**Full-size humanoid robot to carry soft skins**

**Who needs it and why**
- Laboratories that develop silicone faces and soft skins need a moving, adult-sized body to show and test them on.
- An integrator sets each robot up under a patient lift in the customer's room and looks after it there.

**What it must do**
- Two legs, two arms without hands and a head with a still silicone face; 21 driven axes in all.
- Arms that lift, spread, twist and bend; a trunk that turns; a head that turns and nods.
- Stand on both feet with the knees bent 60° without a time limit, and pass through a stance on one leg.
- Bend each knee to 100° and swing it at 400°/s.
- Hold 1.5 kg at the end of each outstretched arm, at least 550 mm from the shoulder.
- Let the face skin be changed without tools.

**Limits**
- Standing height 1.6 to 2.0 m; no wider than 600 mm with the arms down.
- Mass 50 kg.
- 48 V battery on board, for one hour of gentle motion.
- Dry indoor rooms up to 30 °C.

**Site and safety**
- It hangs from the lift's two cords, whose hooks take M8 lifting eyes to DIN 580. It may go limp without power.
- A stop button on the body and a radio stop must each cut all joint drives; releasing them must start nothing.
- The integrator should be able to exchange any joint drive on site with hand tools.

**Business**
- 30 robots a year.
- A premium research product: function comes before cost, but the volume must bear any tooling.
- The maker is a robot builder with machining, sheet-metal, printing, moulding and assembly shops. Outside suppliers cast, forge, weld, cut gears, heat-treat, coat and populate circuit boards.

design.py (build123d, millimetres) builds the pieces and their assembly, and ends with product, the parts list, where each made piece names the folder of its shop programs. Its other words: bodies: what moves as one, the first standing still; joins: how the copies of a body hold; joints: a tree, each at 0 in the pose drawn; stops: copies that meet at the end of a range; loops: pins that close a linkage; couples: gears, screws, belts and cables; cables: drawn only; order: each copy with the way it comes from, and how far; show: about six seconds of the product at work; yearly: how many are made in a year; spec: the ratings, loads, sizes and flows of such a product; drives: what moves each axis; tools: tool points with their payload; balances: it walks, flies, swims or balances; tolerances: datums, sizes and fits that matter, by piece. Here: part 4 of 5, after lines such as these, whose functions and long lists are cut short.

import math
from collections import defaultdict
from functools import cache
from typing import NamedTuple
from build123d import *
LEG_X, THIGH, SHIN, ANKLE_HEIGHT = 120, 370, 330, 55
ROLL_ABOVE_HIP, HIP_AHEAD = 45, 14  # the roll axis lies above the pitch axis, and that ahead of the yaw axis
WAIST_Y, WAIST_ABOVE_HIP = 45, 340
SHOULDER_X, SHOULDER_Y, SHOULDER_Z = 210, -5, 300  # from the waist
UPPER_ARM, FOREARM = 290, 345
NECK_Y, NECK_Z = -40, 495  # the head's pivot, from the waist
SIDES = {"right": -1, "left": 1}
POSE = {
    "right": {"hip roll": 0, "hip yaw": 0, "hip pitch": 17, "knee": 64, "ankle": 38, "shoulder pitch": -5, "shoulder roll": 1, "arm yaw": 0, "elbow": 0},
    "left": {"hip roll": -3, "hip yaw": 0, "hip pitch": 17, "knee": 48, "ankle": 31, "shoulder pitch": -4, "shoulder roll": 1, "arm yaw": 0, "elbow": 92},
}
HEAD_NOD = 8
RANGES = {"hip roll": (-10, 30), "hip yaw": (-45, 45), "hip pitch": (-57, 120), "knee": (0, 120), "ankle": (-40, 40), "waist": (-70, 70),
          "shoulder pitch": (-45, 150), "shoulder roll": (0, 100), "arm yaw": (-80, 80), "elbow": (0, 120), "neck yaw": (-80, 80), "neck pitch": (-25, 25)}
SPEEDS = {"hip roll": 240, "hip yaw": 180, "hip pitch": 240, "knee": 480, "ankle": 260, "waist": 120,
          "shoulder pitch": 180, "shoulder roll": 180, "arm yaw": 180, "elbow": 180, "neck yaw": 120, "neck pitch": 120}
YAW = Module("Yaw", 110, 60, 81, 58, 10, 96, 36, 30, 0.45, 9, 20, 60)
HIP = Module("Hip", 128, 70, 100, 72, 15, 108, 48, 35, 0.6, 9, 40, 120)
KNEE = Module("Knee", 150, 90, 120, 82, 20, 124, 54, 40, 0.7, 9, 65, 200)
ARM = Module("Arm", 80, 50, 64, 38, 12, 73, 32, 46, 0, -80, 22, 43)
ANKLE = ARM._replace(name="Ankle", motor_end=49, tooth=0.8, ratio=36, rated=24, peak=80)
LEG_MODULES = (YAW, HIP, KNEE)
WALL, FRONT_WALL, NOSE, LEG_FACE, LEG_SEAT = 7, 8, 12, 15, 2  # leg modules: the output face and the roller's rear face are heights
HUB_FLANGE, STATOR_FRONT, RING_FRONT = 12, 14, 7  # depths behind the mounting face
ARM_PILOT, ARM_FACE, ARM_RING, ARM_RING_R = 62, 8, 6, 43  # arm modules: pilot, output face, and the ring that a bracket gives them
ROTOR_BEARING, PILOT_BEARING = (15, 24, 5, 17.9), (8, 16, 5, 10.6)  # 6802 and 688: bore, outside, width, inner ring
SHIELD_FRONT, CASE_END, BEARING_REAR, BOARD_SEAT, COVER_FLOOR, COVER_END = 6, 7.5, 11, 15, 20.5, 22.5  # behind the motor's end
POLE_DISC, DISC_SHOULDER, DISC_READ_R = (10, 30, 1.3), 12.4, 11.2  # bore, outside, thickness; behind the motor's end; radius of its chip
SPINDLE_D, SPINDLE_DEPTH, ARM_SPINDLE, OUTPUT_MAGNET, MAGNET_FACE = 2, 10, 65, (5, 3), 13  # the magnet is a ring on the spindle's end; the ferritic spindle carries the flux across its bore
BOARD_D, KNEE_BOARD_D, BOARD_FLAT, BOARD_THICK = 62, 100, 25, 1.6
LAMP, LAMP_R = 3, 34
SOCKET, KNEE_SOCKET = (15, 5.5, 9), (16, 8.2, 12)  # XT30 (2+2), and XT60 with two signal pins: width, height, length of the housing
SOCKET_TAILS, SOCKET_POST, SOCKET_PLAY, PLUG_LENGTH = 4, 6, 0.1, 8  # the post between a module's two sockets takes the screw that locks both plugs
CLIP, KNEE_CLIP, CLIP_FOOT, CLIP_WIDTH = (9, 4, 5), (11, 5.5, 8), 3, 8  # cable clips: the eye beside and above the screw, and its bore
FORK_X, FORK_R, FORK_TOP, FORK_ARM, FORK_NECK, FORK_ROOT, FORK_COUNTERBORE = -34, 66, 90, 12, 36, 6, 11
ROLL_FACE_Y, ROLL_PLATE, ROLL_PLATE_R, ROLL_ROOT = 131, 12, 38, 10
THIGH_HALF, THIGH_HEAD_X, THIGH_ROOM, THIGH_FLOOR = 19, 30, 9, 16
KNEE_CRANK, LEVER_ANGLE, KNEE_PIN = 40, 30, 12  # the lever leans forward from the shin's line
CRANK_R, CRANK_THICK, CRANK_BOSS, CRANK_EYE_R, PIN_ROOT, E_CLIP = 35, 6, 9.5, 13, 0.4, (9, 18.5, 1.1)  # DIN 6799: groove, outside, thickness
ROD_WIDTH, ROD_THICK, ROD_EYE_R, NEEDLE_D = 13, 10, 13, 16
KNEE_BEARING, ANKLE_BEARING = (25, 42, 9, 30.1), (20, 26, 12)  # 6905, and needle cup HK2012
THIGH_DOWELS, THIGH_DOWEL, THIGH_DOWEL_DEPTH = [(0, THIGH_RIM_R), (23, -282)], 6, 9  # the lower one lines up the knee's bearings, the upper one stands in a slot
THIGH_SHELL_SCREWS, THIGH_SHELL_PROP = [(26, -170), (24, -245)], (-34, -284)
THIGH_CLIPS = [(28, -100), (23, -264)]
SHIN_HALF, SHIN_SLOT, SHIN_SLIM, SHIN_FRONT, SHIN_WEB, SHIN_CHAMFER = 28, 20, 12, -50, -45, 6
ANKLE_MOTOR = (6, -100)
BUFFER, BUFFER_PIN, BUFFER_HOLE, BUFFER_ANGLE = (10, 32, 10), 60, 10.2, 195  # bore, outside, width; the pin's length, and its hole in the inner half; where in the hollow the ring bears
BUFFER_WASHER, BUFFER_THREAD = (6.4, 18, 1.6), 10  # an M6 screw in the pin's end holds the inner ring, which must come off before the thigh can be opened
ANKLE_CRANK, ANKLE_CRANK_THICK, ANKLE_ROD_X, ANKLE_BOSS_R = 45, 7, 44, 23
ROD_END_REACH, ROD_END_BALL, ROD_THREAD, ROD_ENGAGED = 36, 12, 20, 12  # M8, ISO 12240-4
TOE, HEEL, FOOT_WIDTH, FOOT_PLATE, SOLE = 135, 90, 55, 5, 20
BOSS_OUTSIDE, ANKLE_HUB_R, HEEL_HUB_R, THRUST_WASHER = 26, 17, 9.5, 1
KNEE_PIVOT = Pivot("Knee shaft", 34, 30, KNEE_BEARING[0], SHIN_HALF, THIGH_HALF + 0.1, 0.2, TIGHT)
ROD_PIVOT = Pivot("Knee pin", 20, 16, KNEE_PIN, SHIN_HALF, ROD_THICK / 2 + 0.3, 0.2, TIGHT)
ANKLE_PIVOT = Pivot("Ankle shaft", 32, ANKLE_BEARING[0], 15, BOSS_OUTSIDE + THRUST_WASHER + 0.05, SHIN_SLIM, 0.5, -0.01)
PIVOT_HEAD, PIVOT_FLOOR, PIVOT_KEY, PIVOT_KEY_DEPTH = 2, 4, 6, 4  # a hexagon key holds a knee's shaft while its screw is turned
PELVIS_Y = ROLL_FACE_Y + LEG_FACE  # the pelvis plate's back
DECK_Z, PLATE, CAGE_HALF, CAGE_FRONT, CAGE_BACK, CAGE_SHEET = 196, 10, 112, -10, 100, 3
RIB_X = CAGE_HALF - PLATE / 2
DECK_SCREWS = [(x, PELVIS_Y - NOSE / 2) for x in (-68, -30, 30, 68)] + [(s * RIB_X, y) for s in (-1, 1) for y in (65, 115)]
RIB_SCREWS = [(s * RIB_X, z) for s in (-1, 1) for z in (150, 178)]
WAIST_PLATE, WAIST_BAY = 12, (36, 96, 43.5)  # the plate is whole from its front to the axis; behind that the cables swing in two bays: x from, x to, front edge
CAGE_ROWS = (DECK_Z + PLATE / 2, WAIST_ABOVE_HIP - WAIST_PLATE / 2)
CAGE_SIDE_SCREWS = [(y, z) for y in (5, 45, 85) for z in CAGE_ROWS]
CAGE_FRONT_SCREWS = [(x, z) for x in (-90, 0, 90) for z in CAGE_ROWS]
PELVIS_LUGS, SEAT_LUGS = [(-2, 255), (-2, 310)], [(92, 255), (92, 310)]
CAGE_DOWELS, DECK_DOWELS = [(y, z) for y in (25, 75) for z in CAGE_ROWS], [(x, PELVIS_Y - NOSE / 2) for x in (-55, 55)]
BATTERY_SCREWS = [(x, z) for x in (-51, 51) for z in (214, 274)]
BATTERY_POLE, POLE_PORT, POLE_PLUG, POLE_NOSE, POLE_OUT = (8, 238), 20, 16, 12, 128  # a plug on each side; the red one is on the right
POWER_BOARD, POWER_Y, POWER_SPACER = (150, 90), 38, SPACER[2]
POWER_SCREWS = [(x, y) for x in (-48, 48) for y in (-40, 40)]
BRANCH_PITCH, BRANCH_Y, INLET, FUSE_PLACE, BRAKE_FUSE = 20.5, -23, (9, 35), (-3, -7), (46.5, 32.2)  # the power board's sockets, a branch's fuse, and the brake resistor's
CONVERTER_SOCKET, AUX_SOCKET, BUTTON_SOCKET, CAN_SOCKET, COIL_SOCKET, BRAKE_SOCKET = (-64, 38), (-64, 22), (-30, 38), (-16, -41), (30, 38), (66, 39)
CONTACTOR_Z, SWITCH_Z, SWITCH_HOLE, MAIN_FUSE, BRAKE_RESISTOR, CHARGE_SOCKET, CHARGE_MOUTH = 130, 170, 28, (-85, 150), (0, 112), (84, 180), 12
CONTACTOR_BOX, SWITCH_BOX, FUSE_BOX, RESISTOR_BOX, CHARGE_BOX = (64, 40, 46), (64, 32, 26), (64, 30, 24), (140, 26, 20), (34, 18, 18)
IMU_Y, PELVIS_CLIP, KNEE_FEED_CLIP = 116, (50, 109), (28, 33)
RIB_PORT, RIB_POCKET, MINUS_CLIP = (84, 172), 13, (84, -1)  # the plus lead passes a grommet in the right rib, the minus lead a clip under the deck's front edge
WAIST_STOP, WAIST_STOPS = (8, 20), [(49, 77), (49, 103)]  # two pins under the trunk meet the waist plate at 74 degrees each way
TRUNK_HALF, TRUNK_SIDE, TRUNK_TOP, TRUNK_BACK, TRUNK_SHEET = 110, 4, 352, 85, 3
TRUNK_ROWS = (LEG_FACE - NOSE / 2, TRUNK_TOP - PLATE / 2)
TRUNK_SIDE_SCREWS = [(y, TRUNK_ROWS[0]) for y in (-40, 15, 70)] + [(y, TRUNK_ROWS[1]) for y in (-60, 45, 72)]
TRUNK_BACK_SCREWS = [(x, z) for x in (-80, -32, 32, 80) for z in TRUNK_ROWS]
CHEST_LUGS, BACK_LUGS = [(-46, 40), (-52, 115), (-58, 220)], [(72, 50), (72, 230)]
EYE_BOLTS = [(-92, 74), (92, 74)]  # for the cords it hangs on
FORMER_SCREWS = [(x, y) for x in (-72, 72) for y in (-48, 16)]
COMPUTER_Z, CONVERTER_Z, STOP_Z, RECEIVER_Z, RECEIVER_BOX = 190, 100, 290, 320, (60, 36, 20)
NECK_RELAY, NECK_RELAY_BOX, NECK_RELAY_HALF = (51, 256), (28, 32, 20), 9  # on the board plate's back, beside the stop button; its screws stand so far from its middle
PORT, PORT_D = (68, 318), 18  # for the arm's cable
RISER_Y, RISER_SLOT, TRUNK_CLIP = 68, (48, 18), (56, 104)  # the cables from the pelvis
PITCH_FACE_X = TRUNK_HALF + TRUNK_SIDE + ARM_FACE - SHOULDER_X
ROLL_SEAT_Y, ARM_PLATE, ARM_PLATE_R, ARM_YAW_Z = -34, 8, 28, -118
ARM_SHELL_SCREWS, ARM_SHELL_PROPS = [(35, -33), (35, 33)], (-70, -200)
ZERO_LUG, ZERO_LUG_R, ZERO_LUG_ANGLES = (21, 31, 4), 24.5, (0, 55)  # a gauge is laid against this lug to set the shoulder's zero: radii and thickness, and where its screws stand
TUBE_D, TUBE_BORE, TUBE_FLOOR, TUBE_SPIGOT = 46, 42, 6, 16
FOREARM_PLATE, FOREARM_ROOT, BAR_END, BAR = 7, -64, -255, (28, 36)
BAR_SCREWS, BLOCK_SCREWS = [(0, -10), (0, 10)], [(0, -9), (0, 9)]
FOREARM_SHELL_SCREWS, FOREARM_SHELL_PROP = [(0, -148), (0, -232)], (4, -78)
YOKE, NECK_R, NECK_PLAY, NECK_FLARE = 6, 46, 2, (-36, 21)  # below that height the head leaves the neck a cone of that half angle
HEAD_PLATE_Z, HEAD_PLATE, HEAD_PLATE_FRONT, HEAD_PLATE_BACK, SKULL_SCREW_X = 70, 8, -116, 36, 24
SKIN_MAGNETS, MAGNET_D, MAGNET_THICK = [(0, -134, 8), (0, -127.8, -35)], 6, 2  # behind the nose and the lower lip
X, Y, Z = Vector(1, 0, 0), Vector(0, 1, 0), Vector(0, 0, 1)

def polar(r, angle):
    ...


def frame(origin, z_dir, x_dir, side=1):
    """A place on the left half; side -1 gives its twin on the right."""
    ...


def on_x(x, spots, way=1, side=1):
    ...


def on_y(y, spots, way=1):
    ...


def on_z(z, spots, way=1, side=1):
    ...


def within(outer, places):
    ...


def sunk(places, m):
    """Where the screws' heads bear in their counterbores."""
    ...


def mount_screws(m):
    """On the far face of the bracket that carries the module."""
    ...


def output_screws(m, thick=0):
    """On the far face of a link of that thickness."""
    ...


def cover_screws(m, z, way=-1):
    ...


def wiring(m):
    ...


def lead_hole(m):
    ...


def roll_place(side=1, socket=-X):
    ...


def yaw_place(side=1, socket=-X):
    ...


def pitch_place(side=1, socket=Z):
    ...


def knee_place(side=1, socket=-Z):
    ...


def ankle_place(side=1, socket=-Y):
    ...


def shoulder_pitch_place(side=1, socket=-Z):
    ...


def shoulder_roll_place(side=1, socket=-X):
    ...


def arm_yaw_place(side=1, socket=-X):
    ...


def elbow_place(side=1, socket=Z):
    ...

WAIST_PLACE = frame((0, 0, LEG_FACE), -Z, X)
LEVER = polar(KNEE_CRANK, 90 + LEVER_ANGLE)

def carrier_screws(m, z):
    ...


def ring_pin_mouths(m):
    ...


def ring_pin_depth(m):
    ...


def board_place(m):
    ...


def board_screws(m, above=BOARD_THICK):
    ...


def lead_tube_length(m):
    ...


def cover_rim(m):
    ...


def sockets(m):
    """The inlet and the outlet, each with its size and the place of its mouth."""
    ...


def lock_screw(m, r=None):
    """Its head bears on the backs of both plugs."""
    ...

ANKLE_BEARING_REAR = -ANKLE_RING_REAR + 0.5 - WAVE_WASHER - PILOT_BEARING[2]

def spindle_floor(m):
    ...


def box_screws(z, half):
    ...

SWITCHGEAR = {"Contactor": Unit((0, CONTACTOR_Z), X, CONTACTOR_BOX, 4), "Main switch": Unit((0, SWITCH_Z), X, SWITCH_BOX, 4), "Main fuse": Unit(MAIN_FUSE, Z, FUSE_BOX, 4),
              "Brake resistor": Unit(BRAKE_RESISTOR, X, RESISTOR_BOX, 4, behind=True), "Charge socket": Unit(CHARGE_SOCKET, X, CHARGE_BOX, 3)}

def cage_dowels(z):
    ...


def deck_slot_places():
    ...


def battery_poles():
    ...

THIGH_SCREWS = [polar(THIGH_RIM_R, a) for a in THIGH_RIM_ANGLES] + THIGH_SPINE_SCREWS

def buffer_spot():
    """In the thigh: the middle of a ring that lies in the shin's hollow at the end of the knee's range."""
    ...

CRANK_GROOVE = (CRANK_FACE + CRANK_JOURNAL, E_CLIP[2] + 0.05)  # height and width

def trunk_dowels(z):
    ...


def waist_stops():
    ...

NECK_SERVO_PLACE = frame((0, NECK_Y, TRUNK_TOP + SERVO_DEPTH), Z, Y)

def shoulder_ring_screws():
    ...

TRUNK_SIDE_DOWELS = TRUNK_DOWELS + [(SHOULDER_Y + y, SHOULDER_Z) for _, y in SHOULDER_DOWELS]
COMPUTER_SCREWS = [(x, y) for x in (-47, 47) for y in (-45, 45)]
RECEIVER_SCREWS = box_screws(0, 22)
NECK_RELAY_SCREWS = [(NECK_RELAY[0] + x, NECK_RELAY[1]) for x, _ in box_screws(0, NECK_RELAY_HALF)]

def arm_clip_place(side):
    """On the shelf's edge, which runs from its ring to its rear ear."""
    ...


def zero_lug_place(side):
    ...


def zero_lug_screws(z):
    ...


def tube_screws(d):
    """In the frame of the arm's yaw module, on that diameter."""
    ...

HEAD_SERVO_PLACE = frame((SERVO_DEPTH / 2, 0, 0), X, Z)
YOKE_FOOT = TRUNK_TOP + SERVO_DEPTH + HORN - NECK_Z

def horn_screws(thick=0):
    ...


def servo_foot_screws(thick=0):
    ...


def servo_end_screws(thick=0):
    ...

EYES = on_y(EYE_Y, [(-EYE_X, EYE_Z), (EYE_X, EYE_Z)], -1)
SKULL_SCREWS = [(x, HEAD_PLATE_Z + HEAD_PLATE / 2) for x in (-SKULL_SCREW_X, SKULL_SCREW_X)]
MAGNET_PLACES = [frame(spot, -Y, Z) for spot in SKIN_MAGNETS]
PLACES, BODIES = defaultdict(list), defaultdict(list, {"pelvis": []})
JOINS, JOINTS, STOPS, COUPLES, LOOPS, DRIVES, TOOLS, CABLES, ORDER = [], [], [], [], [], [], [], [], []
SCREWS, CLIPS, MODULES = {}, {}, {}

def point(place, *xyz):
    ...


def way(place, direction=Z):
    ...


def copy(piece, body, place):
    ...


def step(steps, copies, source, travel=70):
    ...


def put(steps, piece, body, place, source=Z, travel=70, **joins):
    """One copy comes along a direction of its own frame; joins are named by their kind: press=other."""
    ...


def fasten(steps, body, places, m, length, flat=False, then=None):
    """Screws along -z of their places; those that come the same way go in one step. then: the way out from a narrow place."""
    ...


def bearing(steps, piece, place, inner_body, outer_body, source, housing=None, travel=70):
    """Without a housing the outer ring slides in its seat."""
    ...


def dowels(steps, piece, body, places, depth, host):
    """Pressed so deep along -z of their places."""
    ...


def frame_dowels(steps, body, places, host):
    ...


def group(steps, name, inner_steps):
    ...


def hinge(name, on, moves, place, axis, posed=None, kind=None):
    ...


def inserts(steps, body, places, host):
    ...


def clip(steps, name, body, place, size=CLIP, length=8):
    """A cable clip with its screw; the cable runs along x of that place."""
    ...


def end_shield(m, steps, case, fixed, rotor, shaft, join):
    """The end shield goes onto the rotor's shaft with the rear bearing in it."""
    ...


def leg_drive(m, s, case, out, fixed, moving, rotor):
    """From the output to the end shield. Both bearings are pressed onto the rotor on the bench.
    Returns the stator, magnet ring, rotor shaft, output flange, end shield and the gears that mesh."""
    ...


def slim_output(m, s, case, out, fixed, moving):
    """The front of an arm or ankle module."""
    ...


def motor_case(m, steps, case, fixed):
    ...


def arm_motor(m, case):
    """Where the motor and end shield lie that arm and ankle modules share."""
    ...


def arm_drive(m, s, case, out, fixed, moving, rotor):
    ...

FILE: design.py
def ankle_drive(m, s, case, out, fixed, moving, rotor):
    flange, c, r = slim_output(m, s, case, out, fixed, moving), [], []
    carrier = put(s, "Ankle planet carrier", moving, out, -Z)
    fasten(s, moving, within(out, sunk(carrier_screws(m, ARM_FACE), 4)), 4, 20)
    housing = motor_case(m, c, case, fixed)
    put(c, "Ankle ring gear", fixed, case, -Z, glue=housing)
    dowels(c, "Dowel 3x13", fixed, within(case, ring_pin_mouths(m)), ring_pin_depth(m), housing)
    step(s, group(s, f"{rotor} case", c), way(case, -Z))
    stator = put(s, "Arm stator", fixed, arm_motor(m, case), -Z, glue=housing)
    put(s, "Pilot wave washer", fixed, case * Pos(0, 0, ANKLE_BEARING_REAR + PILOT_BEARING[2]), -Z)
    sun = put(r, "Ankle sun gear", rotor, case)
    JOINS.append([bearing(r, "Pilot bearing", case * Pos(0, 0, ANKLE_BEARING_REAR), rotor, fixed, -Z), sun, "press"])
    shaft = put(r, "Ankle rotor shaft", rotor, case, -Z, press=sun)
    magnets = put(r, "Arm magnet ring", rotor, arm_motor(m, case), glue=shaft)
    shield = end_shield(m, r, case, fixed, rotor, shaft, "press")
    step(s, group(s, f"{rotor} shaft", r), way(case, -Z))
    return stator, magnets, shaft, flange, shield, [sun, carrier]


def spindle_length(m):
    return spindle_floor(m) + m.motor_end + MAGNET_FACE


def cover(m, steps, joint, case, fixed):
    floor, c = -m.motor_end - COVER_FLOOR, []
    lid = put(c, f"{m.name} cover", fixed, case)
    if m == KNEE:
        put(c, "Gap pad", fixed, case * Pos(0, 0, floor), glue=lid)
    if m == ANKLE:
        put(c, "Ankle cover liner", fixed, case * Pos(0, 0, floor), glue=lid)
    if m == HIP:
        put(c, "Status lamp", fixed, case * frame((LAMP_R, 0, -m.motor_end - COVER_END), -Z, X), travel=8, glue=lid)
    step(steps, group(steps, f"{joint} cover", c) if len(c) > 1 else [lid], way(case, -Z))
    fasten(steps, fixed, within(case, cover_screws(m, cover_rim(m))), 3, 18 if m in LEG_MODULES else 65)


def module(steps, m, joint, kind, case, out, fixed, moving, axis, turns=None):
    """A joint module, built on the bench. case and out are its frame on the two links; axis is the way in which its output turns with the joint."""
    s, rotor, leg, end = [], f"{joint} rotor", m in LEG_MODULES, -m.motor_end
    stator, magnets, shaft, flange, shield, gears = {ARM: arm_drive, ANKLE: ankle_drive}.get(m, leg_drive)(m, s, case, out, fixed, moving, rotor)
    if not leg:
        put(s, "Rotor spacer", rotor, case * Pos(0, 0, end - DISC_SHOULDER), -Z, glue=shaft)
    put(s, "Pole disc", rotor, case * Pos(0, 0, end - DISC_SHOULDER - POLE_DISC[2]), -Z, glue=shaft)
    spindle = put(s, f"Encoder spindle 2x{spindle_length(m)}", moving, out * Pos(0, 0, end - MAGNET_FACE), -Z, 80, glue=flange)
    put(s, "Encoder magnet", moving, out * Pos(0, 0, end - MAGNET_FACE), -Z, glue=spindle)
    held = [put(s, "Joint socket" if size == SOCKET else "Knee socket", fixed, case * mouth, -Y, 20, glue=shield) for size, mouth in sockets(m)]
    put(s, "Knee driver board" if m == KNEE else "Driver board", fixed, case * board_place(m))
    fasten(s, fixed, within(case, board_screws(m)), 2.5, 10)
    cover(m, s, joint, case, fixed)
    MODULES[joint] = (m, fixed, case, held)
    JOINTS.append({"name": rotor, "type": "hinge", "on": fixed, "moves": rotor, "at": point(case, 0, 0, 0), "axis": axis})
    COUPLES.append({"follows": rotor, "drive": turns or joint, "ratio": m.ratio, "between": gears, "unit": True})
    DRIVES.append({"joint": joint, "by": [stator, magnets], "rated": m.rated, "peak": m.peak, "speed": SPEEDS[kind], "brake": False})
    return group(steps, f"{joint} module", s)


def mount(steps, m, body, case):
    if m in LEG_MODULES:
        fasten(steps, body, within(case, sunk(mount_screws(m), 5)), 5, 14)
    else:
        fasten(steps, body, within(case, mount_screws(m)), 3, 25, flat=True)


def clocked(place, sixths):
    return place * Rot(0, 0, 60 * sixths)


def leg_frames(name, base):
    s, q = SIDES[name], POSE[name]
    fixed = base * Pos(s * LEG_X, 0, 0)
    roll = fixed * Pos(0, 0, ROLL_ABOVE_HIP) * Rot(0, -s * q["hip roll"], 0) * Pos(0, 0, -ROLL_ABOVE_HIP)
    yaw = roll * Rot(0, 0, s * q["hip yaw"])
    thigh = yaw * Pos(0, -HIP_AHEAD, 0) * Rot(-q["hip pitch"], 0, 0)
    shin = thigh * Pos(0, 0, -THIGH) * Rot(q["knee"], 0, 0)
    return fixed, roll, yaw, thigh, shin, shin * Pos(0, 0, -SHIN) * Rot(-q["ankle"], 0, 0)


def arm_frames(name):
    s, q = SIDES[name], POSE[name]
    fixed = TRUNK * Pos(s * SHOULDER_X, SHOULDER_Y, SHOULDER_Z)
    shoulder = fixed * Rot(-q["shoulder pitch"], 0, 0)
    upper = shoulder * Rot(0, -s * q["shoulder roll"], 0)
    lower = upper * Rot(0, 0, s * q["arm yaw"])
    return fixed, shoulder, upper, lower, lower * Pos(0, 0, -UPPER_ARM) * Rot(-q["elbow"], 0, 0)


HIP_Z = -min(point(leg_frames("left", Location())[-1], x * (FOOT_WIDTH / 2 + 1), y, -ANKLE_HEIGHT)[2] for x in (-1, 1) for y in (-TOE, HEEL))
BASE = Pos(0, 0, HIP_Z)
TRUNK = BASE * Pos(0, WAIST_Y, WAIST_ABOVE_HIP)
NECK = TRUNK * Pos(0, NECK_Y, NECK_Z)
SKULL = NECK * Rot(HEAD_NOD, 0, 0)


def half_turn(side):
    return Rot(0, 0, 90 - 90 * side)


def pivot(steps, p, body, place, side, **joins):
    """The shaft from the outer side and its sleeve from the inner side."""
    axis = place * frame((0, 0, 0), X, Z, side)
    for piece, end in ((p.name, 1), (f"{p.name} sleeve", -1)):
        g = []
        names = [put(g, piece, body, axis, **joins)]
        if p == ANKLE_PIVOT:
            put(g, "Thrust washer", body, axis * Pos(0, 0, end * (p.half - THRUST_WASHER / 2) - THRUST_WASHER / 2), -Z * end)
            names = group(steps, f"{body} {piece.lower()}", g)
        step(steps, names, way(axis, Z * end), 60 if end > 0 else 30)
    fasten(steps, body, within(axis, on_z(-p.half - PIVOT_HEAD, [(0, 0)], -1)), 6, 16, flat=True)


def build_pelvis():
    s, b = ORDER, "pelvis"
    plate = put(s, "Pelvis plate", b, BASE)
    for piece, unit in SWITCHGEAR.items():
        put(s, piece, b, BASE * unit.place())
        fasten(s, b, within(BASE, unit.screws()), unit.thread, NOSE + 2 * unit.thread - 2)
    ribs = [put(s, "Pelvis rib", b, BASE * Pos(side * RIB_X, 0, 0), -Y) for side in (-1, 1)]
    fasten(s, b, within(BASE, on_y(PELVIS_Y, RIB_SCREWS)), 5, 20)
    put(s, "Port grommet", b, BASE * frame((RIB_X - TRUNK_SIDE / 2, *RIB_PORT), X, Z, -1), travel=12, snap=ribs[0])
    for name, side in SIDES.items():
        for feed, (x, z), size in (("hip", PELVIS_CLIP, CLIP), ("knee", KNEE_FEED_CLIP, KNEE_CLIP)):
            clip(s, f"{name} {feed} feed", b, BASE * frame((side * x, PELVIS_Y - NOSE, z), -Y, Z * side), size)
    frame_dowels(s, b, within(BASE, on_z(DECK_Z, DECK_DOWELS)), plate)
    d, top = [], DECK_Z + PLATE
    deck = put(d, "Deck", b, BASE)
    frame_dowels(d, b, within(BASE, cage_dowels(CAGE_ROWS[0])), deck)
    for place in within(BASE, deck_slot_places()):
        put(d, "Deck grommet", b, place, travel=20, snap=deck)
    put(d, "Inertial unit", b, BASE * Pos(0, IMU_Y, top))
    fasten(d, b, within(BASE, on_z(DECK_Z, box_screws(IMU_Y, 12), -1)), 3, 14)
    board = BASE * Pos(0, POWER_Y, DECK_Z - POWER_SPACER) * Rot(180, 0, 0)
    step(d, [copy("Board spacer", b, board * p) for p in on_z(-POWER_SPACER, POWER_SCREWS)], way(board), 20)
    put(d, "Power board", b, board)
    fasten(d, b, within(board, on_z(BOARD_THICK, POWER_SCREWS)), 3, 14)
    clip(d, "minus lead", b, BASE * frame((*MINUS_CLIP, DECK_Z), -Z, X), KNEE_CLIP)
    step(s, group(s, "deck", d), way(BASE))
    fasten(s, b, within(BASE, sunk(on_z(top, DECK_SCREWS), 4)), 4, 16)


def build_shin(name, shin, foot):
    side, q, hand, s = SIDES[name], POSE[name], name.capitalize(), []
    b, crank, rod, sole = (f"{name} {link}" for link in ("shin", "ankle crank", "ankle rod", "foot"))
    bone = put(s, f"{hand} shin", b, shin)
    lever = shin * Pos(0, *ANKLE_MOTOR) * Rot(-q["ankle"], 0, 0)
    case, out = shin * clocked(ankle_place(side), -side), lever * frame((SHIN_SLOT, 0, 0), X, Y, side)
    step(s, module(s, ANKLE, f"{name} ankle", "ankle", case, out, b, crank, way(shin, -X), crank), way(case, -Z), 90)
    mount(s, ANKLE, b, case)
    put(s, "Ankle crank", crank, out)
    fasten(s, crank, within(out, output_screws(ARM, ANKLE_CRANK_THICK)), 4, 14, flat=True)
    f = []
    plate = put(f, "Foot", sole, foot)
    for end in (-1, 1):
        put(f, "Ankle needle bearing", sole, foot * frame((BOSS_OUTSIDE - ANKLE_BEARING[2], 0, 0), X, Z, end), travel=20, press=plate)
    put(f, "Sole", sole, foot, -Z, glue=plate)
    put(f, "Heel pin", sole, foot * frame((0, ANKLE_CRANK, 0), X, Z, side), press=plate)
    step(s, group(s, sole, f), way(foot, -Z))
    pivot(s, ANKLE_PIVOT, b, foot, side)
    top, bottom = lever * Pos(side * ANKLE_ROD_X, ANKLE_CRANK, 0), foot * Pos(side * ANKLE_ROD_X, ANKLE_CRANK, 0)
    along, across, r = (bottom.position - top.position).normalized(), Vector(way(shin, X * side)), []
    put(r, "Ankle rod", rod, Plane((top.position + bottom.position) / 2, across, along).location)
    for pin, inward, body in ((top, along, crank), (bottom, -along, sole)):
        eye = Plane(pin.position, inward, across).location
        put(r, "Jam nut M8", rod, eye * frame((ROD_END_REACH, 0, 0), X, Z), -Z, 20)
        step(r, [copy("Rod end", rod, eye), copy("Rod end ball", body, eye)], way(eye, -X), 20)
    step(s, group(s, rod, r), list(across))
    fasten(s, crank, [top * frame((ROD_END_BALL / 2, 0, 0), X, Z, side)], 8, 20)
    fasten(s, sole, [bottom * frame((ROD_END_BALL / 2, 0, 0), X, Z, side)], 8, 20)
    hinge(f"{name} ankle", b, sole, foot, -X, q["ankle"], "ankle")
    hinge(crank, b, crank, lever, -X)
    hinge(rod, crank, rod, top, -X)
    LOOPS.append({"between": [rod, sole], "at": point(bottom, 0, 0, 0), "axis": way(foot, X)})
    return s


def build_leg(name):
    side, q, hand, s = SIDES[name], POSE[name], name.capitalize(), ORDER
    fixed, roll, yaw, thigh, shin, foot = leg_frames(name, BASE)
    bracket, fork, upper, crank, rod, lower = (f"{name} {link}" for link in ("hip bracket", "hip fork", "thigh", "knee crank", "knee rod", "shin"))
    case, out = fixed * roll_place(side), roll * roll_place(side, -Z)
    step(s, module(s, HIP, f"{name} hip roll", "hip roll", case, out, "pelvis", bracket, way(fixed, -Y * side)), way(case, -Z))
    mount(s, HIP, "pelvis", case)
    b = []
    put(b, f"{hand} roll bracket", bracket, roll)
    case, turned_by = roll * clocked(yaw_place(side), side), yaw * yaw_place(side, X)
    step(b, module(b, YAW, f"{name} hip yaw", "hip yaw", case, turned_by, bracket, fork, way(roll, Z * side)), way(case, -Z))
    mount(b, YAW, bracket, case)
    step(s, group(s, bracket, b), way(out), 150)
    fasten(s, bracket, within(out, output_screws(HIP, ROLL_PLATE)), 5, 22)
    put(s, f"{hand} hip fork", fork, yaw, -Z, 30)
    fasten(s, fork, within(turned_by, sunk(output_screws(YAW, FORK_ARM), 5)), 5, 16)
    case, out = yaw * Pos(0, -HIP_AHEAD, 0) * pitch_place(side), thigh * pitch_place(side)
    s.append({"put": module(s, HIP, f"{name} hip pitch", "hip pitch", case, out, fork, upper, way(yaw, -X)), "path": [way(case, -22 * Z), way(yaw, -200 * Y)]})
    mount(s, HIP, fork, case)

    knee, i, o = thigh * Pos(0, 0, -THIGH), [], []
    inner = put(i, f"{hand} inner thigh", upper, thigh)
    bearing(i, "Knee bearing", knee * frame((KNEE_BEARING[2] - THIGH_HALF, 0, 0), -X, Z, side), lower, upper, Z, inner)
    for place in within(thigh, on_x(-8, THIGH_DOWELS, side=side)):
        put(i, "Dowel 6x16", upper, place, press=inner)
    for k, (spot, size) in enumerate(zip(THIGH_CLIPS, (KNEE_CLIP, CLIP))):
        clip(i, f"{name} thigh {k}", upper, thigh * frame((-THIGH_HALF, *spot), -X, Z * side, side), size)
    step(s, group(s, f"{name} inner thigh", i), way(out))
    fasten(s, upper, within(out, sunk(output_screws(HIP, THIGH_HALF - THIGH_ROOM), 5)), 5, 14)
    outer = put(o, f"{hand} outer thigh", upper, thigh)
    bearing(o, "Knee bearing", knee * frame((THIGH_HALF - KNEE_BEARING[2], 0, 0), X, Z, side), lower, upper, Z, outer)
    lever = thigh * Rot(q["knee"], 0, 0)
    case, out = thigh * knee_place(side), lever * knee_place(side, (0, *LEVER))
    step(o, module(o, KNEE, f"{name} knee", "knee", case, out, upper, crank, way(thigh, X), crank), way(case, -Z))
    mount(o, KNEE, upper, case)
    arm = put(o, "Knee crank", crank, out)
    fasten(o, crank, within(out, output_screws(KNEE, CRANK_THICK)), 5, 16, flat=True)
    link, r = lever * Pos(0, *LEVER) * Rot(-q["knee"], 0, 0), []
    bar = put(r, "Knee rod", rod, link)
    for place in within(link, on_x(-ROD_THICK / 2, [(0, 0), (0, -THIGH)])):
        put(r, "Needle bearing", rod, place, press=bar)
    step(o, group(o, rod, r), way(out))
    put(o, "E-clip", crank, out * Pos(KNEE_CRANK, 0, CRANK_GROOVE[0]), -X, 16, snap=arm)
    step(s, group(s, f"{name} outer thigh", o), way(case, -Z))
    for spots, away in ((THIGH_SCREWS[:3], (0, -150, 0)), (THIGH_SCREWS[3:], (0, 120, -160))):
        fasten(s, upper, within(thigh, sunk(on_x(-THIGH_HALF, spots, -1, side), 4)), 4, 25, then=way(thigh, Vector(away)))
    pin = put(s, "Buffer pin", upper, thigh * frame((-THIGH_HALF - BUFFER[2], *buffer_spot()), X, Z, side), glue=outer)
    outside, inside = (thigh * frame((THIGH_HALF, *buffer_spot()), X, Z, end) for end in (side, -side))
    buffers = [put(s, "Knee buffer", upper, outside, travel=14, glue=pin), put(s, "Knee buffer", upper, inside, travel=14)]
    put(s, "Buffer washer", upper, inside * Pos(0, 0, BUFFER[2]), travel=14)
    fasten(s, upper, [inside * Pos(0, 0, BUFFER[2] + BUFFER_WASHER[2])], 6, 10)

    step(s, group(s, lower, build_shin(name, shin, foot)), way(shin, Vector(0, -0.3, -1).normalized()), 90)
    bone = f"{hand} shin-1"
    pivot(s, KNEE_PIVOT, lower, shin, side, press=bone)
    pivot(s, ROD_PIVOT, lower, shin * Pos(0, *LEVER), side, press=bone)

    hinge(f"{name} hip roll", "pelvis", bracket, fixed * Pos(0, ROLL_FACE_Y, ROLL_ABOVE_HIP), -Y * side, q["hip roll"], "hip roll")
    hinge(f"{name} hip yaw", bracket, fork, roll * Pos(0, 0, FORK_TOP), Z * side, q["hip yaw"], "hip yaw")
    hinge(f"{name} hip pitch", fork, upper, thigh, -X, q["hip pitch"], "hip pitch")
    # The linkage is a parallelogram. Its rod may carry 6 kN, so the controller tapers the knee's peak torque to 120 N m at both ends of the range; the drive lists the mid-range peak
    hinge(f"{name} knee", upper, lower, knee, X, q["knee"], "knee")
    STOPS.append({"joint": f"{name} knee", "at": RANGES["knee"][1] - q["knee"], "between": [bone, buffers[0]]})
    hinge(crank, upper, crank, thigh, X)
    hinge(rod, crank, rod, link, X)
    LOOPS.append({"between": [rod, lower], "at": point(shin, 0, *LEVER), "axis": way(shin, X)})


def box_frame(body, place, piece, half, thick, screws, length, top):
    """The right side goes on the floor's dowels and is screwed fast; it takes the top's dowels, and the left side closes the box."""
    sides = {}
    for side in (-1, 1):
        sides[side] = put(ORDER, piece, body, place * Pos(side * (half + thick / 2) - thick / 2, 0, 0), X * side)
        for level in sorted({z for _, z in screws}):
            fasten(ORDER, body, within(place, on_x(half + thick, [spot for spot in screws if spot[1] == level], side=side)), 4, length)
            if top:
                ORDER.append({"put": group(ORDER, *top), "path": [way(place, 6 * X), way(place, 150 * Z)]})
                top = None
    return sides

def build_trunk():
    s, b, w = ORDER, "trunk", []
    floor = put(w, "Trunk floor", b, TRUNK)
    frame_dowels(w, b, within(TRUNK, trunk_dowels(TRUNK_ROWS[0])), floor)
    dowels(w, "Dowel 8x20", b, within(TRUNK, waist_stops()), WAIST_STOP[1], floor)
    put(w, "Waist grommet", b, TRUNK * Pos(0, RISER_Y, LEG_FACE - NOSE), travel=20, snap=floor)
    place = TRUNK * WAIST_PLACE
    step(w, module(w, YAW, "waist", "waist", place, place, b, "pelvis", way(TRUNK, -Z)), way(TRUNK))
    mount(w, YAW, b, place)
    plate = put(w, "Waist plate", "pelvis", BASE, -Z)
    fasten(w, "pelvis", within(place, output_screws(YAW, WAIST_PLATE)), 5, 22)
    frame_dowels(w, "pelvis", within(BASE, cage_dowels(CAGE_ROWS[1])), plate)
    box_frame("pelvis", BASE, "Cage side", CAGE_HALF, CAGE_SHEET, CAGE_SIDE_SCREWS, 10, ("waist", w))
    for side, wall in box_frame(b, TRUNK, "Trunk side", TRUNK_HALF, TRUNK_SIDE, TRUNK_SIDE_SCREWS, 12, ("roof", build_roof())).items():
        put(s, "Port grommet", b, TRUNK * frame((TRUNK_HALF, *PORT), X, Z, side), travel=12, snap=wall)
        dowels(s, "Dowel 4x10", b, within(TRUNK, on_x(TRUNK_HALF + TRUNK_SIDE, TRUNK_SIDE_DOWELS[-2:], side=side)), TRUNK_SIDE, wall)
    p, rear = [], TRUNK_BACK + TRUNK_SHEET
    put(p, "Board plate", b, TRUNK)
    for piece, z, spots in (("Computer", COMPUTER_Z, COMPUTER_SCREWS), ("Converter", CONVERTER_Z, box_screws(0, 40)), ("Stop receiver", RECEIVER_Z, RECEIVER_SCREWS)):
        put(p, piece, b, TRUNK * frame((0, TRUNK_BACK, z), -Y, X))
        fasten(p, b, within(TRUNK * Pos(0, 0, z), on_y(rear, spots)), 4, 10)
    put(p, "Stop button", b, TRUNK * frame((0, rear, STOP_Z), Y, X))
    fasten(p, b, within(TRUNK, on_y(TRUNK_BACK, box_screws(STOP_Z, 19), -1)), 4, 10)
    put(p, "Neck relay", b, TRUNK * frame((NECK_RELAY[0], rear, NECK_RELAY[1]), Y, X))
    fasten(p, b, within(TRUNK, on_y(TRUNK_BACK, NECK_RELAY_SCREWS, -1)), 3, 8)
    for name, side in SIDES.items():
        clip(p, f"{name} arm feed", b, TRUNK * frame((side * TRUNK_CLIP[0], TRUNK_BACK, TRUNK_CLIP[1]), -Y, -Z * side), length=6)
    step(s, group(s, "board plate", p), way(TRUNK, Y))
    fasten(s, b, within(TRUNK, on_y(rear, TRUNK_BACK_SCREWS)), 4, 10)
    hinge("waist", "pelvis", b, TRUNK, Z, 0, "waist")


def servo(steps, joint, place, case_body, horn_body, source):
    parts = [copy("Neck servo case", case_body, place), copy("Neck servo horn", horn_body, NECK * HEAD_SERVO_PLACE if case_body == "head" else place)]
    step(steps, parts, way(place, source), 20)
    DRIVES.append({"joint": joint, "by": parts, "rated": 2.1, "peak": 10.6, "speed": SPEEDS[joint], "brake": False})


def build_roof():
    s, b, place = [], "trunk", TRUNK * NECK_SERVO_PLACE
    frame_dowels(s, b, within(TRUNK, trunk_dowels(TRUNK_ROWS[1])), put(s, "Trunk roof", b, TRUNK))
    servo(s, "neck yaw", place, b, "neck", Z)
    fasten(s, b, within(place, servo_foot_screws(PLATE)), 2.5, 14)
    put(s, "Neck yoke", "neck", NECK)
    fasten(s, "neck", within(place, horn_screws(YOKE)), 2.5, 10)
    for spot in on_z(TRUNK_TOP, EYE_BOLTS):
        put(s, "Eye bolt", b, TRUNK * spot)
    f = []
    inserts(f, b, within(TRUNK, on_z(TRUNK_TOP, FORMER_SCREWS, -1)), put(f, "Collar former", b, TRUNK))
    step(s, group(s, "collar former", f), way(TRUNK), 180)
    fasten(s, b, within(TRUNK, sunk(on_z(TRUNK_TOP - PLATE, FORMER_SCREWS, -1), 4)), 4, 12)
    return s


def build_arm(name):
    side, q, hand, s = SIDES[name], POSE[name], name.capitalize(), ORDER
    fixed, shoulder, upper, lower, fore = arm_frames(name)
    bracket, link, tube, forearm = (f"{name} {part}" for part in ("shoulder", "upper arm", "elbow link", "forearm"))
    case, out, g = fixed * shoulder_pitch_place(side), shoulder * shoulder_pitch_place(side, -Y), []
    put(g, "Shoulder ring", "trunk", case)
    step(g, module(g, ARM, f"{name} shoulder pitch", "shoulder pitch", case, out, "trunk", bracket, way(fixed, -X)), way(case, -Z))
    mount(g, ARM, "trunk", case)
    step(s, group(s, f"{name} shoulder ring", g), way(case), 90)
    fasten(s, "trunk", within(case, shoulder_ring_screws()), 4, 10, flat=True)
    put(s, "Shoulder bracket", bracket, shoulder * Rot(0, 90 - 90 * side, 0), X)
    fasten(s, bracket, within(out, output_screws(ARM, ARM_PLATE)), 4, 16)
    case, rolled = shoulder * clocked(shoulder_roll_place(side), -side), upper * shoulder_roll_place(side, -Z)
    step(s, module(s, ARM, f"{name} shoulder roll", "shoulder roll", case, rolled, bracket, link, way(shoulder, -Y * side)), way(case, -Z))
    mount(s, ARM, bracket, case)

    u = []
    put(u, "Upper arm link", link, upper)
    case, out = upper * clocked(arm_yaw_place(side), side), lower * arm_yaw_place(side)
    step(u, module(u, ARM, f"{name} arm yaw", "arm yaw", case, out, link, tube, way(upper, Z * side)), way(case, -Z), 150)
    mount(u, ARM, link, case)
    clip(u, f"{name} elbow feed", link, upper * arm_clip_place(side))
    put(u, "Zero lug", link, upper * zero_lug_place(side), travel=12)
    fasten(u, link, within(upper * zero_lug_place(side), zero_lug_screws(ZERO_LUG[2])), 3, 10)
    step(s, group(s, link, u), way(rolled), 110)
    fasten(s, link, within(rolled, output_screws(ARM, ARM_PLATE)), 4, 16, flat=True)
    put(s, "Arm tube", tube, out, travel=130)
    fasten(s, tube, within(out, output_screws(ARM, TUBE_FLOOR)), 4, 14)
    s.append({"put": [copy(f"{hand} upper arm shell", link, upper)], "path": [way(upper, -4 * Y), way(upper, 120 * side * X)]})
    fasten(s, link, within(upper, on_z(ARM_YAW_Z - ARM_RING - 4, ARM_SHELL_SCREWS, -1, side)), 3, 10, then=way(upper, -84 * Z))

    e, elbow = [], lower * Pos(0, 0, -UPPER_ARM)
    put(e, "Elbow bracket", tube, elbow * half_turn(side))
    case, bent = elbow * clocked(elbow_place(side), -side), fore * elbow_place(side, -Z)
    step(e, module(e, ARM, f"{name} elbow", "elbow", case, bent, tube, forearm, way(elbow, -X)), way(case, -Z), 90)
    mount(e, ARM, tube, case)
    step(s, group(s, tube, e), way(out))
    fasten(s, tube, within(out, tube_screws(TUBE_D)), 4, 10)
    f = []
    put(f, "Forearm plate", forearm, fore * half_turn(side))
    put(f, "Forearm bar", forearm, fore, -Z)
    fasten(f, forearm, within(fore, on_z(FOREARM_ROOT + PLATE, BAR_SCREWS)), 5, 20)
    sleeve(f, f"{hand} forearm shell", forearm, fore, side, BAR[0] / 2, FOREARM_SHELL_SCREWS, 35, [-250 * Z])
    put(f, "End block", forearm, fore, -Z)
    fasten(f, forearm, within(fore, on_z(BAR_END - 8, BLOCK_SCREWS, -1)), 4, 16)
    step(s, group(s, forearm, f), way(bent))
    fasten(s, forearm, within(bent, output_screws(ARM, FOREARM_PLATE)), 4, 14, flat=True)

    hinge(f"{name} shoulder pitch", "trunk", bracket, fixed * Pos(side * PITCH_FACE_X, 0, 0), -X, q["shoulder pitch"], "shoulder pitch")
    hinge(f"{name} shoulder roll", bracket, link, shoulder, -Y * side, q["shoulder roll"], "shoulder roll")
    hinge(f"{name} arm yaw", link, tube, upper * Pos(0, 0, ARM_YAW_Z), Z * side, q["arm yaw"], "arm yaw")
    hinge(f"{name} elbow", tube, forearm, elbow, -X, q["elbow"], "elbow")
    TOOLS.append({"on": f"End block-{len(PLACES['End block'])}", "at": point(fore, 0, 0, -FOREARM), "payload_kg": 1.5})


def sleeve(steps, piece, body, place, side, half, spots, length, path):
    """A shell with inserts in its posts, screwed on through its link from the inner side."""
    g = []
    inserts(g, body, within(place, on_x(half, spots, -1, side)), put(g, piece, body, place))
    shell_group = group(steps, piece.lower(), g)
    steps.append({"put": shell_group, "path": [way(place, move) for move in path]})
    fasten(steps, body, within(place, on_x(-half, spots, -1, side)), 4, length)


def build_head():
    s, b, place = ORDER, "head", SKULL * HEAD_SERVO_PLACE
    put(s, "Collar skin", "trunk", TRUNK, travel=200, rests="Collar former-1")
    servo(s, "neck pitch", place, b, "neck", -Z)
    fasten(s, "neck", within(NECK * HEAD_SERVO_PLACE, horn_screws(YOKE)), 2.5, 10)
    put(s, "Head plate", b, SKULL)
    fasten(s, b, within(place, servo_end_screws(8)), 2.5, 12)
    f = []
    front = put(f, "Skull front", b, SKULL)
    for eye in within(SKULL, EYES):
        put(f, "Eye camera", b, eye, glue=put(f, "Eyeball", b, eye, glue=front))
    anchors = [put(f, "Anchor magnet", b, SKULL * spot * Pos(0, 0, -MAGNET_THICK), glue=front) for spot in MAGNET_PLACES]
    step(s, group(s, "skull front", f), way(NECK, -Y), 150)
    fasten(s, b, within(SKULL, on_y(HEAD_PLATE_FRONT - 6, SKULL_SCREWS, -1)), 3, 12)
    back = put(s, "Skull back", b, SKULL, Y)
    fasten(s, b, within(SKULL, on_y(HEAD_PLATE_BACK + 6, SKULL_SCREWS)), 3, 12)
    k = []
    skin = put(k, "Face skin", b, SKULL)
    for spot, anchor in zip(MAGNET_PLACES, anchors):
        put(k, "Anchor magnet", b, SKULL * spot, -Z, 180, glue=skin, magnet=anchor)
    step(s, group(s, "face", k), way(SKULL, -Y), 170)
    put(s, "Wig", b, SKULL, Vector(0, 0.5, 1).normalized(), 200, glue=back)  # wig tape, which peels off
    hinge("neck yaw", "trunk", "neck", NECK * Pos(0, 0, YOKE_FOOT), Z, 0, "neck yaw")
    hinge("neck pitch", "neck", b, NECK, X, HEAD_NOD, "neck pitch")


def plug_in():
    """The last module of a branch has an end plug in its outlet."""
    for joint, (m, body, case, held) in MODULES.items():
        last = joint.endswith(("hip pitch", "ankle", "elbow", "waist"))
        pieces = ("Knee plug" if m == KNEE else "Joint plug", "End plug" if last else "Joint plug")
        for piece, (size, mouth), socket in zip(pieces, sockets(m), held):
            put(ORDER, piece, body, case * mouth, travel=size[2], press=socket)  # gripped by its spring contacts
        put(ORDER, "Thumb screw", body, case * lock_screw(m), travel=14)
        if joint.endswith(("shoulder pitch", "hip yaw", "waist")):  # these are reached from the front, through the middle of the body
            inward = [[round(-0.6 * (case * lock_screw(m)).position.X), 0, 0]] * (joint != "waist")
            for last_step in ORDER[-3:]:
                last_step["path"] = [[v * 20 for v in last_step.pop("from")], *inward, [0, -200, 0]]
                del last_step["travel"]


def build_covers():
    drawer, front = [], CAGE_FRONT - CAGE_SHEET
    battery = put(drawer, "Battery", "pelvis", BASE)
    put(drawer, "Cage front", "pelvis", BASE, -Y)
    fasten(drawer, "pelvis", within(BASE, on_y(front, BATTERY_SCREWS, -1)), 4, 10)
    step(ORDER, group(ORDER, "battery", drawer), way(BASE, -Y), 150)
    fasten(ORDER, "pelvis", within(BASE, on_y(front, CAGE_FRONT_SCREWS, -1)), 4, 10)
    for piece, pole in zip(("Plus plug", "Minus plug"), battery_poles()):
        put(ORDER, piece, "pelvis", BASE * pole, travel=30, press=battery)  # gripped by its spring contact
    for name, side in SIDES.items():
        sleeve(ORDER, f"{name.capitalize()} thigh shell", f"{name} thigh", leg_frames(name, BASE)[3], side, THIGH_HALF, THIGH_SHELL_SCREWS, 45, [-50 * Y, 120 * side * X])
    for piece, body, place, x, spots, source, m in (("Chest panel", "trunk", TRUNK, TRUNK_HALF + TRUNK_SIDE, CHEST_LUGS, -Y, 4), ("Back panel", "trunk", TRUNK, TRUNK_HALF + TRUNK_SIDE, BACK_LUGS, Y, 4),
                                                    ("Pelvis panel", "pelvis", BASE, CAGE_HALF + CAGE_SHEET, PELVIS_LUGS, -Y, 3), ("Seat panel", "pelvis", BASE, CAGE_HALF + CAGE_SHEET, SEAT_LUGS, Y, 3)):
        put(ORDER, piece, body, place, source, 120)
        fasten(ORDER, body, within(place, on_x(x + m, spots) + on_x(x + m, spots, side=-1)), m, 2 * m)


build_pelvis()
for limb in SIDES:
    build_leg(limb)
build_trunk()
for limb in SIDES:
    build_arm(limb)
plug_in()
build_covers()
build_head()


# ================================================================ cables
# 48 V from the battery (13S, 120 A peak, with a fuse of its own) goes through the 60 A main fuse, the main switch and the contactor, in 10 mm2, to the power board. That has seven fused branches:
#   each knee (40 A; 4 mm2, plugs of 60 A):  knee, and through a 15 A fuse on its driver (1.5 mm2, plugs of 15 A, 30 A peak) the ankle
#   each hip (20 A; 1.5 mm2, plugs of 30 A peak):  roll, yaw, pitch
#   each arm (10 A):  shoulder pitch, shoulder roll, arm yaw, elbow        the waist (10 A)
# At peak torque and full speed a knee and its ankle draw 50 A together, a hip's three motors 29 A; the fuses pass that for many seconds.
# A branch is one cable with both poles and a CAN pair, from each module's outlet to the next one's inlet; an end plug holds the 120 ohm resistor. A thumb screw locks each module's two plugs.
# In a module the sockets' leads go to the driver, which feeds the motor's three phases (peak, rms: knee 36 A, hip 15 A, ankle 12 A, yaw 10 A, arm 4 A). It reads the rotor's pole disc
# and the output's magnet with two chips on its underside, and lowers the current as the thermistors in the winding and on its bridge warm up. There are no brakes.
# The holder's second fuse (7.5 A) feeds, through the main switch's second pole, the converter and, through a 2 A fuse on the power board, the stop circuit with its radio receiver. That has two channels,
# each through a contact of the button and one of the receiver. The first, on the plus side, goes on through the computer's watchdog contact and the brake resistor's thermal switch; the second, on the minus side,
# holds a relay whose contact lies in the first. A short within one channel leaves the other working, and one between them blows the fuse. Behind all these lies a relay that the computer starts and that then
# holds itself. It precharges the bus through a PTC, and the contactor (coil 48 V, 0.1 A) closes once the bus has passed 30 V; the drivers wake at 35 V.
# So button, radio, computer and a hot resistor each cut all 19 modules and both neck servos, and releasing them starts nothing. The computer reads both channels and the contactor's mirror contact; if these disagree, it switches
# the drivers off over CAN and gives no start.
# Above 57.5 V the power board switches the brake resistor (1 ohm, 3.3 kW, which is both knees at their peak; 2.5 mm2) across the bus, whatever contactor and battery do. Its own 20 A fuse passes the
# 300 J of a fall, and opens if the transistor fails shut.
# The converter's 12 V (15 A) feeds the computer with its fan and, through the neck relay and the button's third contact, both neck servos (9 A at stall); their data comes from the computer.
# The neck relay's coil lies across the contactor's, so that both drop out together; its pair runs with the two channels to the button, and on to the relay.
# A diode in that pair's plus wire, on the power board, lets no current back: a short in the cable can hold the neck relay, but not the contactor.
# The computer's five CAN ports (one a limb, and the waist), its two contacts and three inputs join the power board; its USB (5 V, 1.5 A) feeds and reads the inertial unit and both eye cameras.
# The charge socket (54.6 V, 5 A) reaches the battery through the holder's third fuse (7.5 A).
HARNESS, KNEE_HARNESS, MAIN_LEAD, SIGNAL, WIRE, PAIR = CLIP[2], KNEE_CLIP[2], 7, 3, 2, 0.8


def via(body, place, spot, heading, side=1):
    return [body, point(place, side * spot[0], *spot[1:]), way(place, Vector(side * heading[0], *heading[1:]).normalized())]


def cable(d, *through, finish="black rubber"):
    CABLES.append({"d": d, "finish": finish, "through": list(through)})


def on_board(x, y, heading=-1):
    """At a socket of the power board, which hangs parts down."""
    return via("pelvis", BASE, (x, POWER_Y - y, BOARD_UNDERSIDE), (0, 0, heading))


def through_clip(name, heading):
    """Straight through a clip, up or down its link."""
    body, place, (beside, above, _) = CLIPS[name]
    along = 1 if way(place, X)[2] * heading > 0 else -1
    return [via(body, place, (along * x, beside, above), (along, 0, 0)) for x in (-CLIP_WIDTH / 2, CLIP_WIDTH / 2)]


def at_plug(joint, outlet):
    m, body, case, _ = MODULES[joint]
    return via(body, case * sockets(m)[outlet][1], (0, 0, PLUG_LENGTH), (0, 0, 1 if outlet else -1))


def chain(source, target, *through, d=HARNESS):
    """A branch's cable from one module's outlet, if it starts at one, to the next one's inlet."""
    cable(d, *([at_plug(source, True)] if source else []), *through, at_plug(target, False))


def wire_module(m, body, case, _):
    w, end, board, (x, y) = wiring(m), -m.motor_end, case * board_place(m), lead_hole(m)
    face, out = end - BEARING_REAR, Vector(x, y).normalized()

    def lead(d, finish, *through):
        cable(d, *(via(body, *p) for p in through), finish=finish)

    def from_winding(r, angle):
        """Through the lead tube, so far off its middle."""
        u, v = polar(r, angle)
        tube = [(case, (x + u, y + v, z), (0, 0, -1)) for z in (face + lead_tube_length(m) + (m not in LEG_MODULES), face)]
        if m not in LEG_MODULES:
            return tube
        start = out * (m.stator_d / 2 - 3) + out.cross(Z) * 1.3 * Vector(u, v).dot(out.cross(Z))
        return [(case, (start.X, start.Y, -HUB_FLANGE - w.lead / 2 - 0.3), tuple(out)), *tube, (case, (x + u - 9 * out.X, y + v - 9 * out.Y, face - 5.5), tuple(-out - Z * 0.2))]

    def onto(pad, d, source):
        """Down on the board's top from the side of that place."""
        heading = Vector(*pad) - Vector(source[0], -source[1])
        return board, (*pad, BOARD_THICK + d / 2), tuple(heading.normalized() - Z * 0.15)

    for k, pad in enumerate(w.phases):
        last = onto(pad, w.lead, (m.d / 2, -pad[1] / 2 + y / 2)) if m in LEG_MODULES else (board, (*pad, 0), (-0.2, pad[1] / 8, 1))
        lead(w.lead, "copper", *from_winding(0.58 * w.lead, 300 - 120 * k), last)
    edge = [] if m in LEG_MODULES else [(case, (BOARD_FLAT + 1.2, 0, end - BOARD_SEAT - 1), (0, -0.3, -1))]
    lead(PAIR, "white rubber", *from_winding(w.bore / 2 - PAIR / 2, 0), *edge, onto(w.signals[2], PAIR, (x + 10, y / 2)))
    for ((width, _, length), mouth), poles, pad in zip(sockets(m), (w.supply[:2], w.supply[2:]), w.signals):
        u, v, z = mouth.position
        for k, pole, finish in zip((-1, 1), poles, ("red rubber", "black rubber")):
            lead(w.supply_hole - 0.2, finish, (case, (u - length - SOCKET_TAILS / 2, v + k * math.copysign(width / 6, v), z), (-1, 0, 0)), (board, (*pole, 0), (-1, 0, 0.6)))
        lead(PAIR, "yellow rubber", (case, (u - length, v + math.copysign(width / 2 - 1.5, v), z - 2.5), (-1, 0, -0.2 if m in LEG_MODULES else -2)), onto(pad, PAIR, (u, v)))
    if m == HIP:
        lead(PAIR, "green rubber", (case, (LAMP_R, 0, end - COVER_END + 3), (-1, 0, 1)), onto(w.signals[3], PAIR, (LAMP_R, 0)))


def wire_leg(name):
    s, (_, roll, yaw, thigh, shin, _) = SIDES[name], leg_frames(name, BASE)
    p, (bracket, fork, upper, lower) = "pelvis", (f"{name} {link}" for link in ("hip bracket", "hip fork", "thigh", "shin"))
    chain(None, f"{name} hip roll", on_board(2 * s * BRANCH_PITCH, BRANCH_Y), via(p, BASE, (42, 100, 146), (0, 1, -0.4), s), *through_clip(f"{name} hip feed", -1),
          via(p, BASE, (18, 140, 76), (-0.6, 1, -0.5), s), via(p, BASE, (14, 176, 56), (0.3, 1, -0.4), s))
    chain(f"{name} hip roll", f"{name} hip yaw", via(p, BASE, (24, 166, 50), (0, -1, 0.3), s), via(p, BASE, (30, 128, 62), (0.1, -1, 0.3), s), via(bracket, roll, (-64, 98, 122), (0.5, -0.2, 1), s))
    chain(f"{name} hip yaw", f"{name} hip pitch", via(bracket, roll, (-72, 80, 142), (-1, -0.3, -0.3), s), via(fork, yaw, (-100, 20, 124), (0, -1, -0.3), s))
    # the knee's own cable hangs in a loop between the legs, long enough to wind round the pitch module with the thigh raised
    chain(None, f"{name} knee", on_board(s * BRANCH_PITCH, BRANCH_Y), via(p, BASE, (5, 82, 100), (0, 0.6, -1), s), *through_clip(f"{name} knee feed", -1), via(p, BASE, (14, 84, -112), (0, -0.7, -1), s),
          via(fork, yaw, (-92, 6, -152), (0.2, -1, 0.1), s), via(upper, thigh, (-80, -6, -104), (0, 0.2, 1), s), via(upper, thigh, (-54, 30, -70), (1, 0.7, 0), s),
          *through_clip(f"{name} thigh 0", -1), via(upper, thigh, (4, 58, -136), (1, 0.1, 0), s), via(upper, thigh, (62, 26, -124), (1, -0.8, 0.3), s), d=KNEE_HARNESS)
    chain(f"{name} knee", f"{name} ankle", via(upper, thigh, (58, 22, -110), (-1, 0.7, -0.3), s), via(upper, thigh, (14, 46, -156), (-0.4, 0.1, -1), s), via(upper, thigh, (-18, 40, -225), (-0.3, -0.15, -1), s),
          *through_clip(f"{name} thigh 1", -1), via(upper, thigh, (-54, 36, -352), (-0.2, -0.3, -1), s), via(lower, shin, (-52, -25 + 9 * s, -26), (0.1, -0.5, -0.9), s))


def riser(x, *socket):
    """From the power board through the deck's grommet and up behind the battery, with a slack bow under the waist, and through the trunk's floor."""
    s = 1 if x > 0 else -1
    return [on_board(*socket), via("pelvis", BASE, (0.3 * socket[0] + x + 24 * s, 86, DECK_Z - 30), (0.2 * s, 1, 0)),
            via("pelvis", BASE, (x * 1.4 + 38 * s, 110, DECK_Z - 4), (0, 0.1, 1)), via("pelvis", BASE, (x * 2 + 40 * s, 112, 280), (0, 0, 1)),
            via("trunk", TRUNK, (x, RISER_Y, -4), (0, 0, 1)), via("trunk", TRUNK, (x, RISER_Y, 22), (0, 0, 1))]


def wire_arm(name):
    s, (_, shoulder, upper, _, _) = SIDES[name], arm_frames(name)
    bracket, link = f"{name} shoulder", f"{name} upper arm"
    chain(None, f"{name} shoulder pitch", *riser(16 * s, 3 * s * BRANCH_PITCH, BRANCH_Y), via("trunk", TRUNK, (52, 72, 58), (1, 0.2, 0.8), s), *through_clip(f"{name} arm feed", 1),
          via("trunk", TRUNK, (68, 30, 170), (0, -1, 1), s))
    chain(f"{name} shoulder pitch", f"{name} shoulder roll", via("trunk", TRUNK, (66, 24, 226), (0.2, 1, 0), s), via("trunk", TRUNK, (80, 62, 284), (0.1, 0.1, 1), s),
          via("trunk", TRUNK, (TRUNK_HALF + 2, *PORT), (1, 0, 0), s), via(bracket, shoulder, (-52, 52, 62), (0.6, -0.8, 0.4), s))
    # the yaw module's sockets look to the back, so that both its cables stay behind the arm and pass the chest on a forward reach
    chain(f"{name} shoulder roll", f"{name} arm yaw", via(bracket, shoulder, (-20, 60, 64), (0.7, 1, -0.2), s), via(link, upper, (22, 104, 6), (0, 0.2, -1), s), via(link, upper, (-26, 90, -46), (-0.6, -0.7, -0.5), s))
    chain(f"{name} arm yaw", f"{name} elbow", via(link, upper, (-42, 55, -79), (-0.4, -0.1, -1), s), *through_clip(f"{name} elbow feed", -1), via(link, upper, (-34, 74, -176), (0.3, 1, -0.6), s),
          via(link, upper, (-26, 100, -216), (0, 0, -1), s))


def wire_supply():
    red, black = "red rubber", "black rubber"

    def lead(d, finish, *through):
        cable(d, *(p if isinstance(p, list) else via("pelvis", BASE, *p) for p in through), finish=finish)

    def from_pole(s):
        y, z = BATTERY_POLE
        return (s * (POLE_OUT - 7), y + POLE_PLUG / 2, z), (0, 1, -0.3)

    # the main leads keep to the deck's edges and to the middle, out of the room in which the hips' cables swing
    (fuse_x, fuse_z), front = MAIN_FUSE, PELVIS_Y - NOSE
    fuse_side, fuse_top, half = fuse_x + FUSE_BOX[1] / 2, front - FUSE_BOX[2], SWITCH_BOX[0] / 2
    lead(MAIN_LEAD, red, from_pole(-1), ((-POLE_OUT - 6, 70, 200), (-0.1, 0.7, -1)), ((-RIB_X, *RIB_PORT), (1, 0, 0)), ((fuse_x + 2, fuse_top, RIB_PORT[1]), (0, 1, 0)))
    lead(MAIN_LEAD, red, ((fuse_side, front - 8, SWITCH_Z), (1, 0, 0)), ((-half, front - 8, SWITCH_Z), (1, 0, 0)))
    lead(MAIN_LEAD, red, ((half, front - 6, SWITCH_Z + 8), (1, 0, 0)), ((half + 26, front - 14, 155), (0, -0.3, -1)), ((half, front - 22, CONTACTOR_Z + 2), (-1, 0, 0)))
    lead(MAIN_LEAD, red, ((0, front - CONTACTOR_BOX[2], CONTACTOR_Z + 8), (0, -1, 0)), ((-4, 34, 146), (-0.15, -1, 0.35)), on_board(-INLET[0], INLET[1], 1))
    lead(MAIN_LEAD, black, from_pole(1), ((POLE_OUT - 4, 34, 208), (0, 0, -1)), ((POLE_OUT - 8, 6, 186), (-0.5, -1, 0)), *through_clip("minus lead", -1), ((58, -14, 178), (-1, -0.1, -0.7)),
         ((30, -8, 164), (-1, 0.5, 0)), on_board(*INLET, 1))
    lead(SIGNAL, red, ((fuse_side, front - 8, SWITCH_Z - 10), (1, 0, 0)), ((-half, front - 8, SWITCH_Z - 10), (1, 0, 0)))
    lead(SIGNAL, red, ((-16, front - SWITCH_BOX[2], SWITCH_Z - 8), (0, -1, 0)), ((-48, 46, 166), (-0.4, -1, 0)), on_board(*AUX_SOCKET, 1))
    lead(SIGNAL, black, ((20, front - CONTACTOR_BOX[2], CONTACTOR_Z + 12), (0, -1, 0)), ((30, 26, 164), (0, -1, 0.1)), on_board(*COIL_SOCKET, 1))
    lead(MAIN_LEAD, black, ((48, PELVIS_Y + 14, BRAKE_RESISTOR[1] + RESISTOR_BOX[1] / 2), (0, 0, 1)), ((46, front - 5, 156), (-0.1, -1, 0.1)), ((57, 102, 158), (1, -0.8, 0)),
         ((83, 64, 169), (0.2, -1, -0.2)), ((78, 16, 166), (-0.5, -1, 0)), on_board(*BRAKE_SOCKET, 1))
    x, z = CHARGE_SOCKET
    for y, to in ((92, [((-60, 94, 166), (-1, 0.1, -0.1)), ((fuse_x, fuse_top, fuse_z + 14), (0, 1, 0))]), (80, [((30, 40, 172), (-0.5, -1, 0)), on_board(INLET[0] + 3, INLET[1], 1)])):
        lead(SIGNAL, red if y == 92 else black, ((x + y / 2 - 43, front - CHARGE_BOX[2], z), (0, -1, 0)), ((56, y, 174), (-1, -0.2, -0.1)), *to)
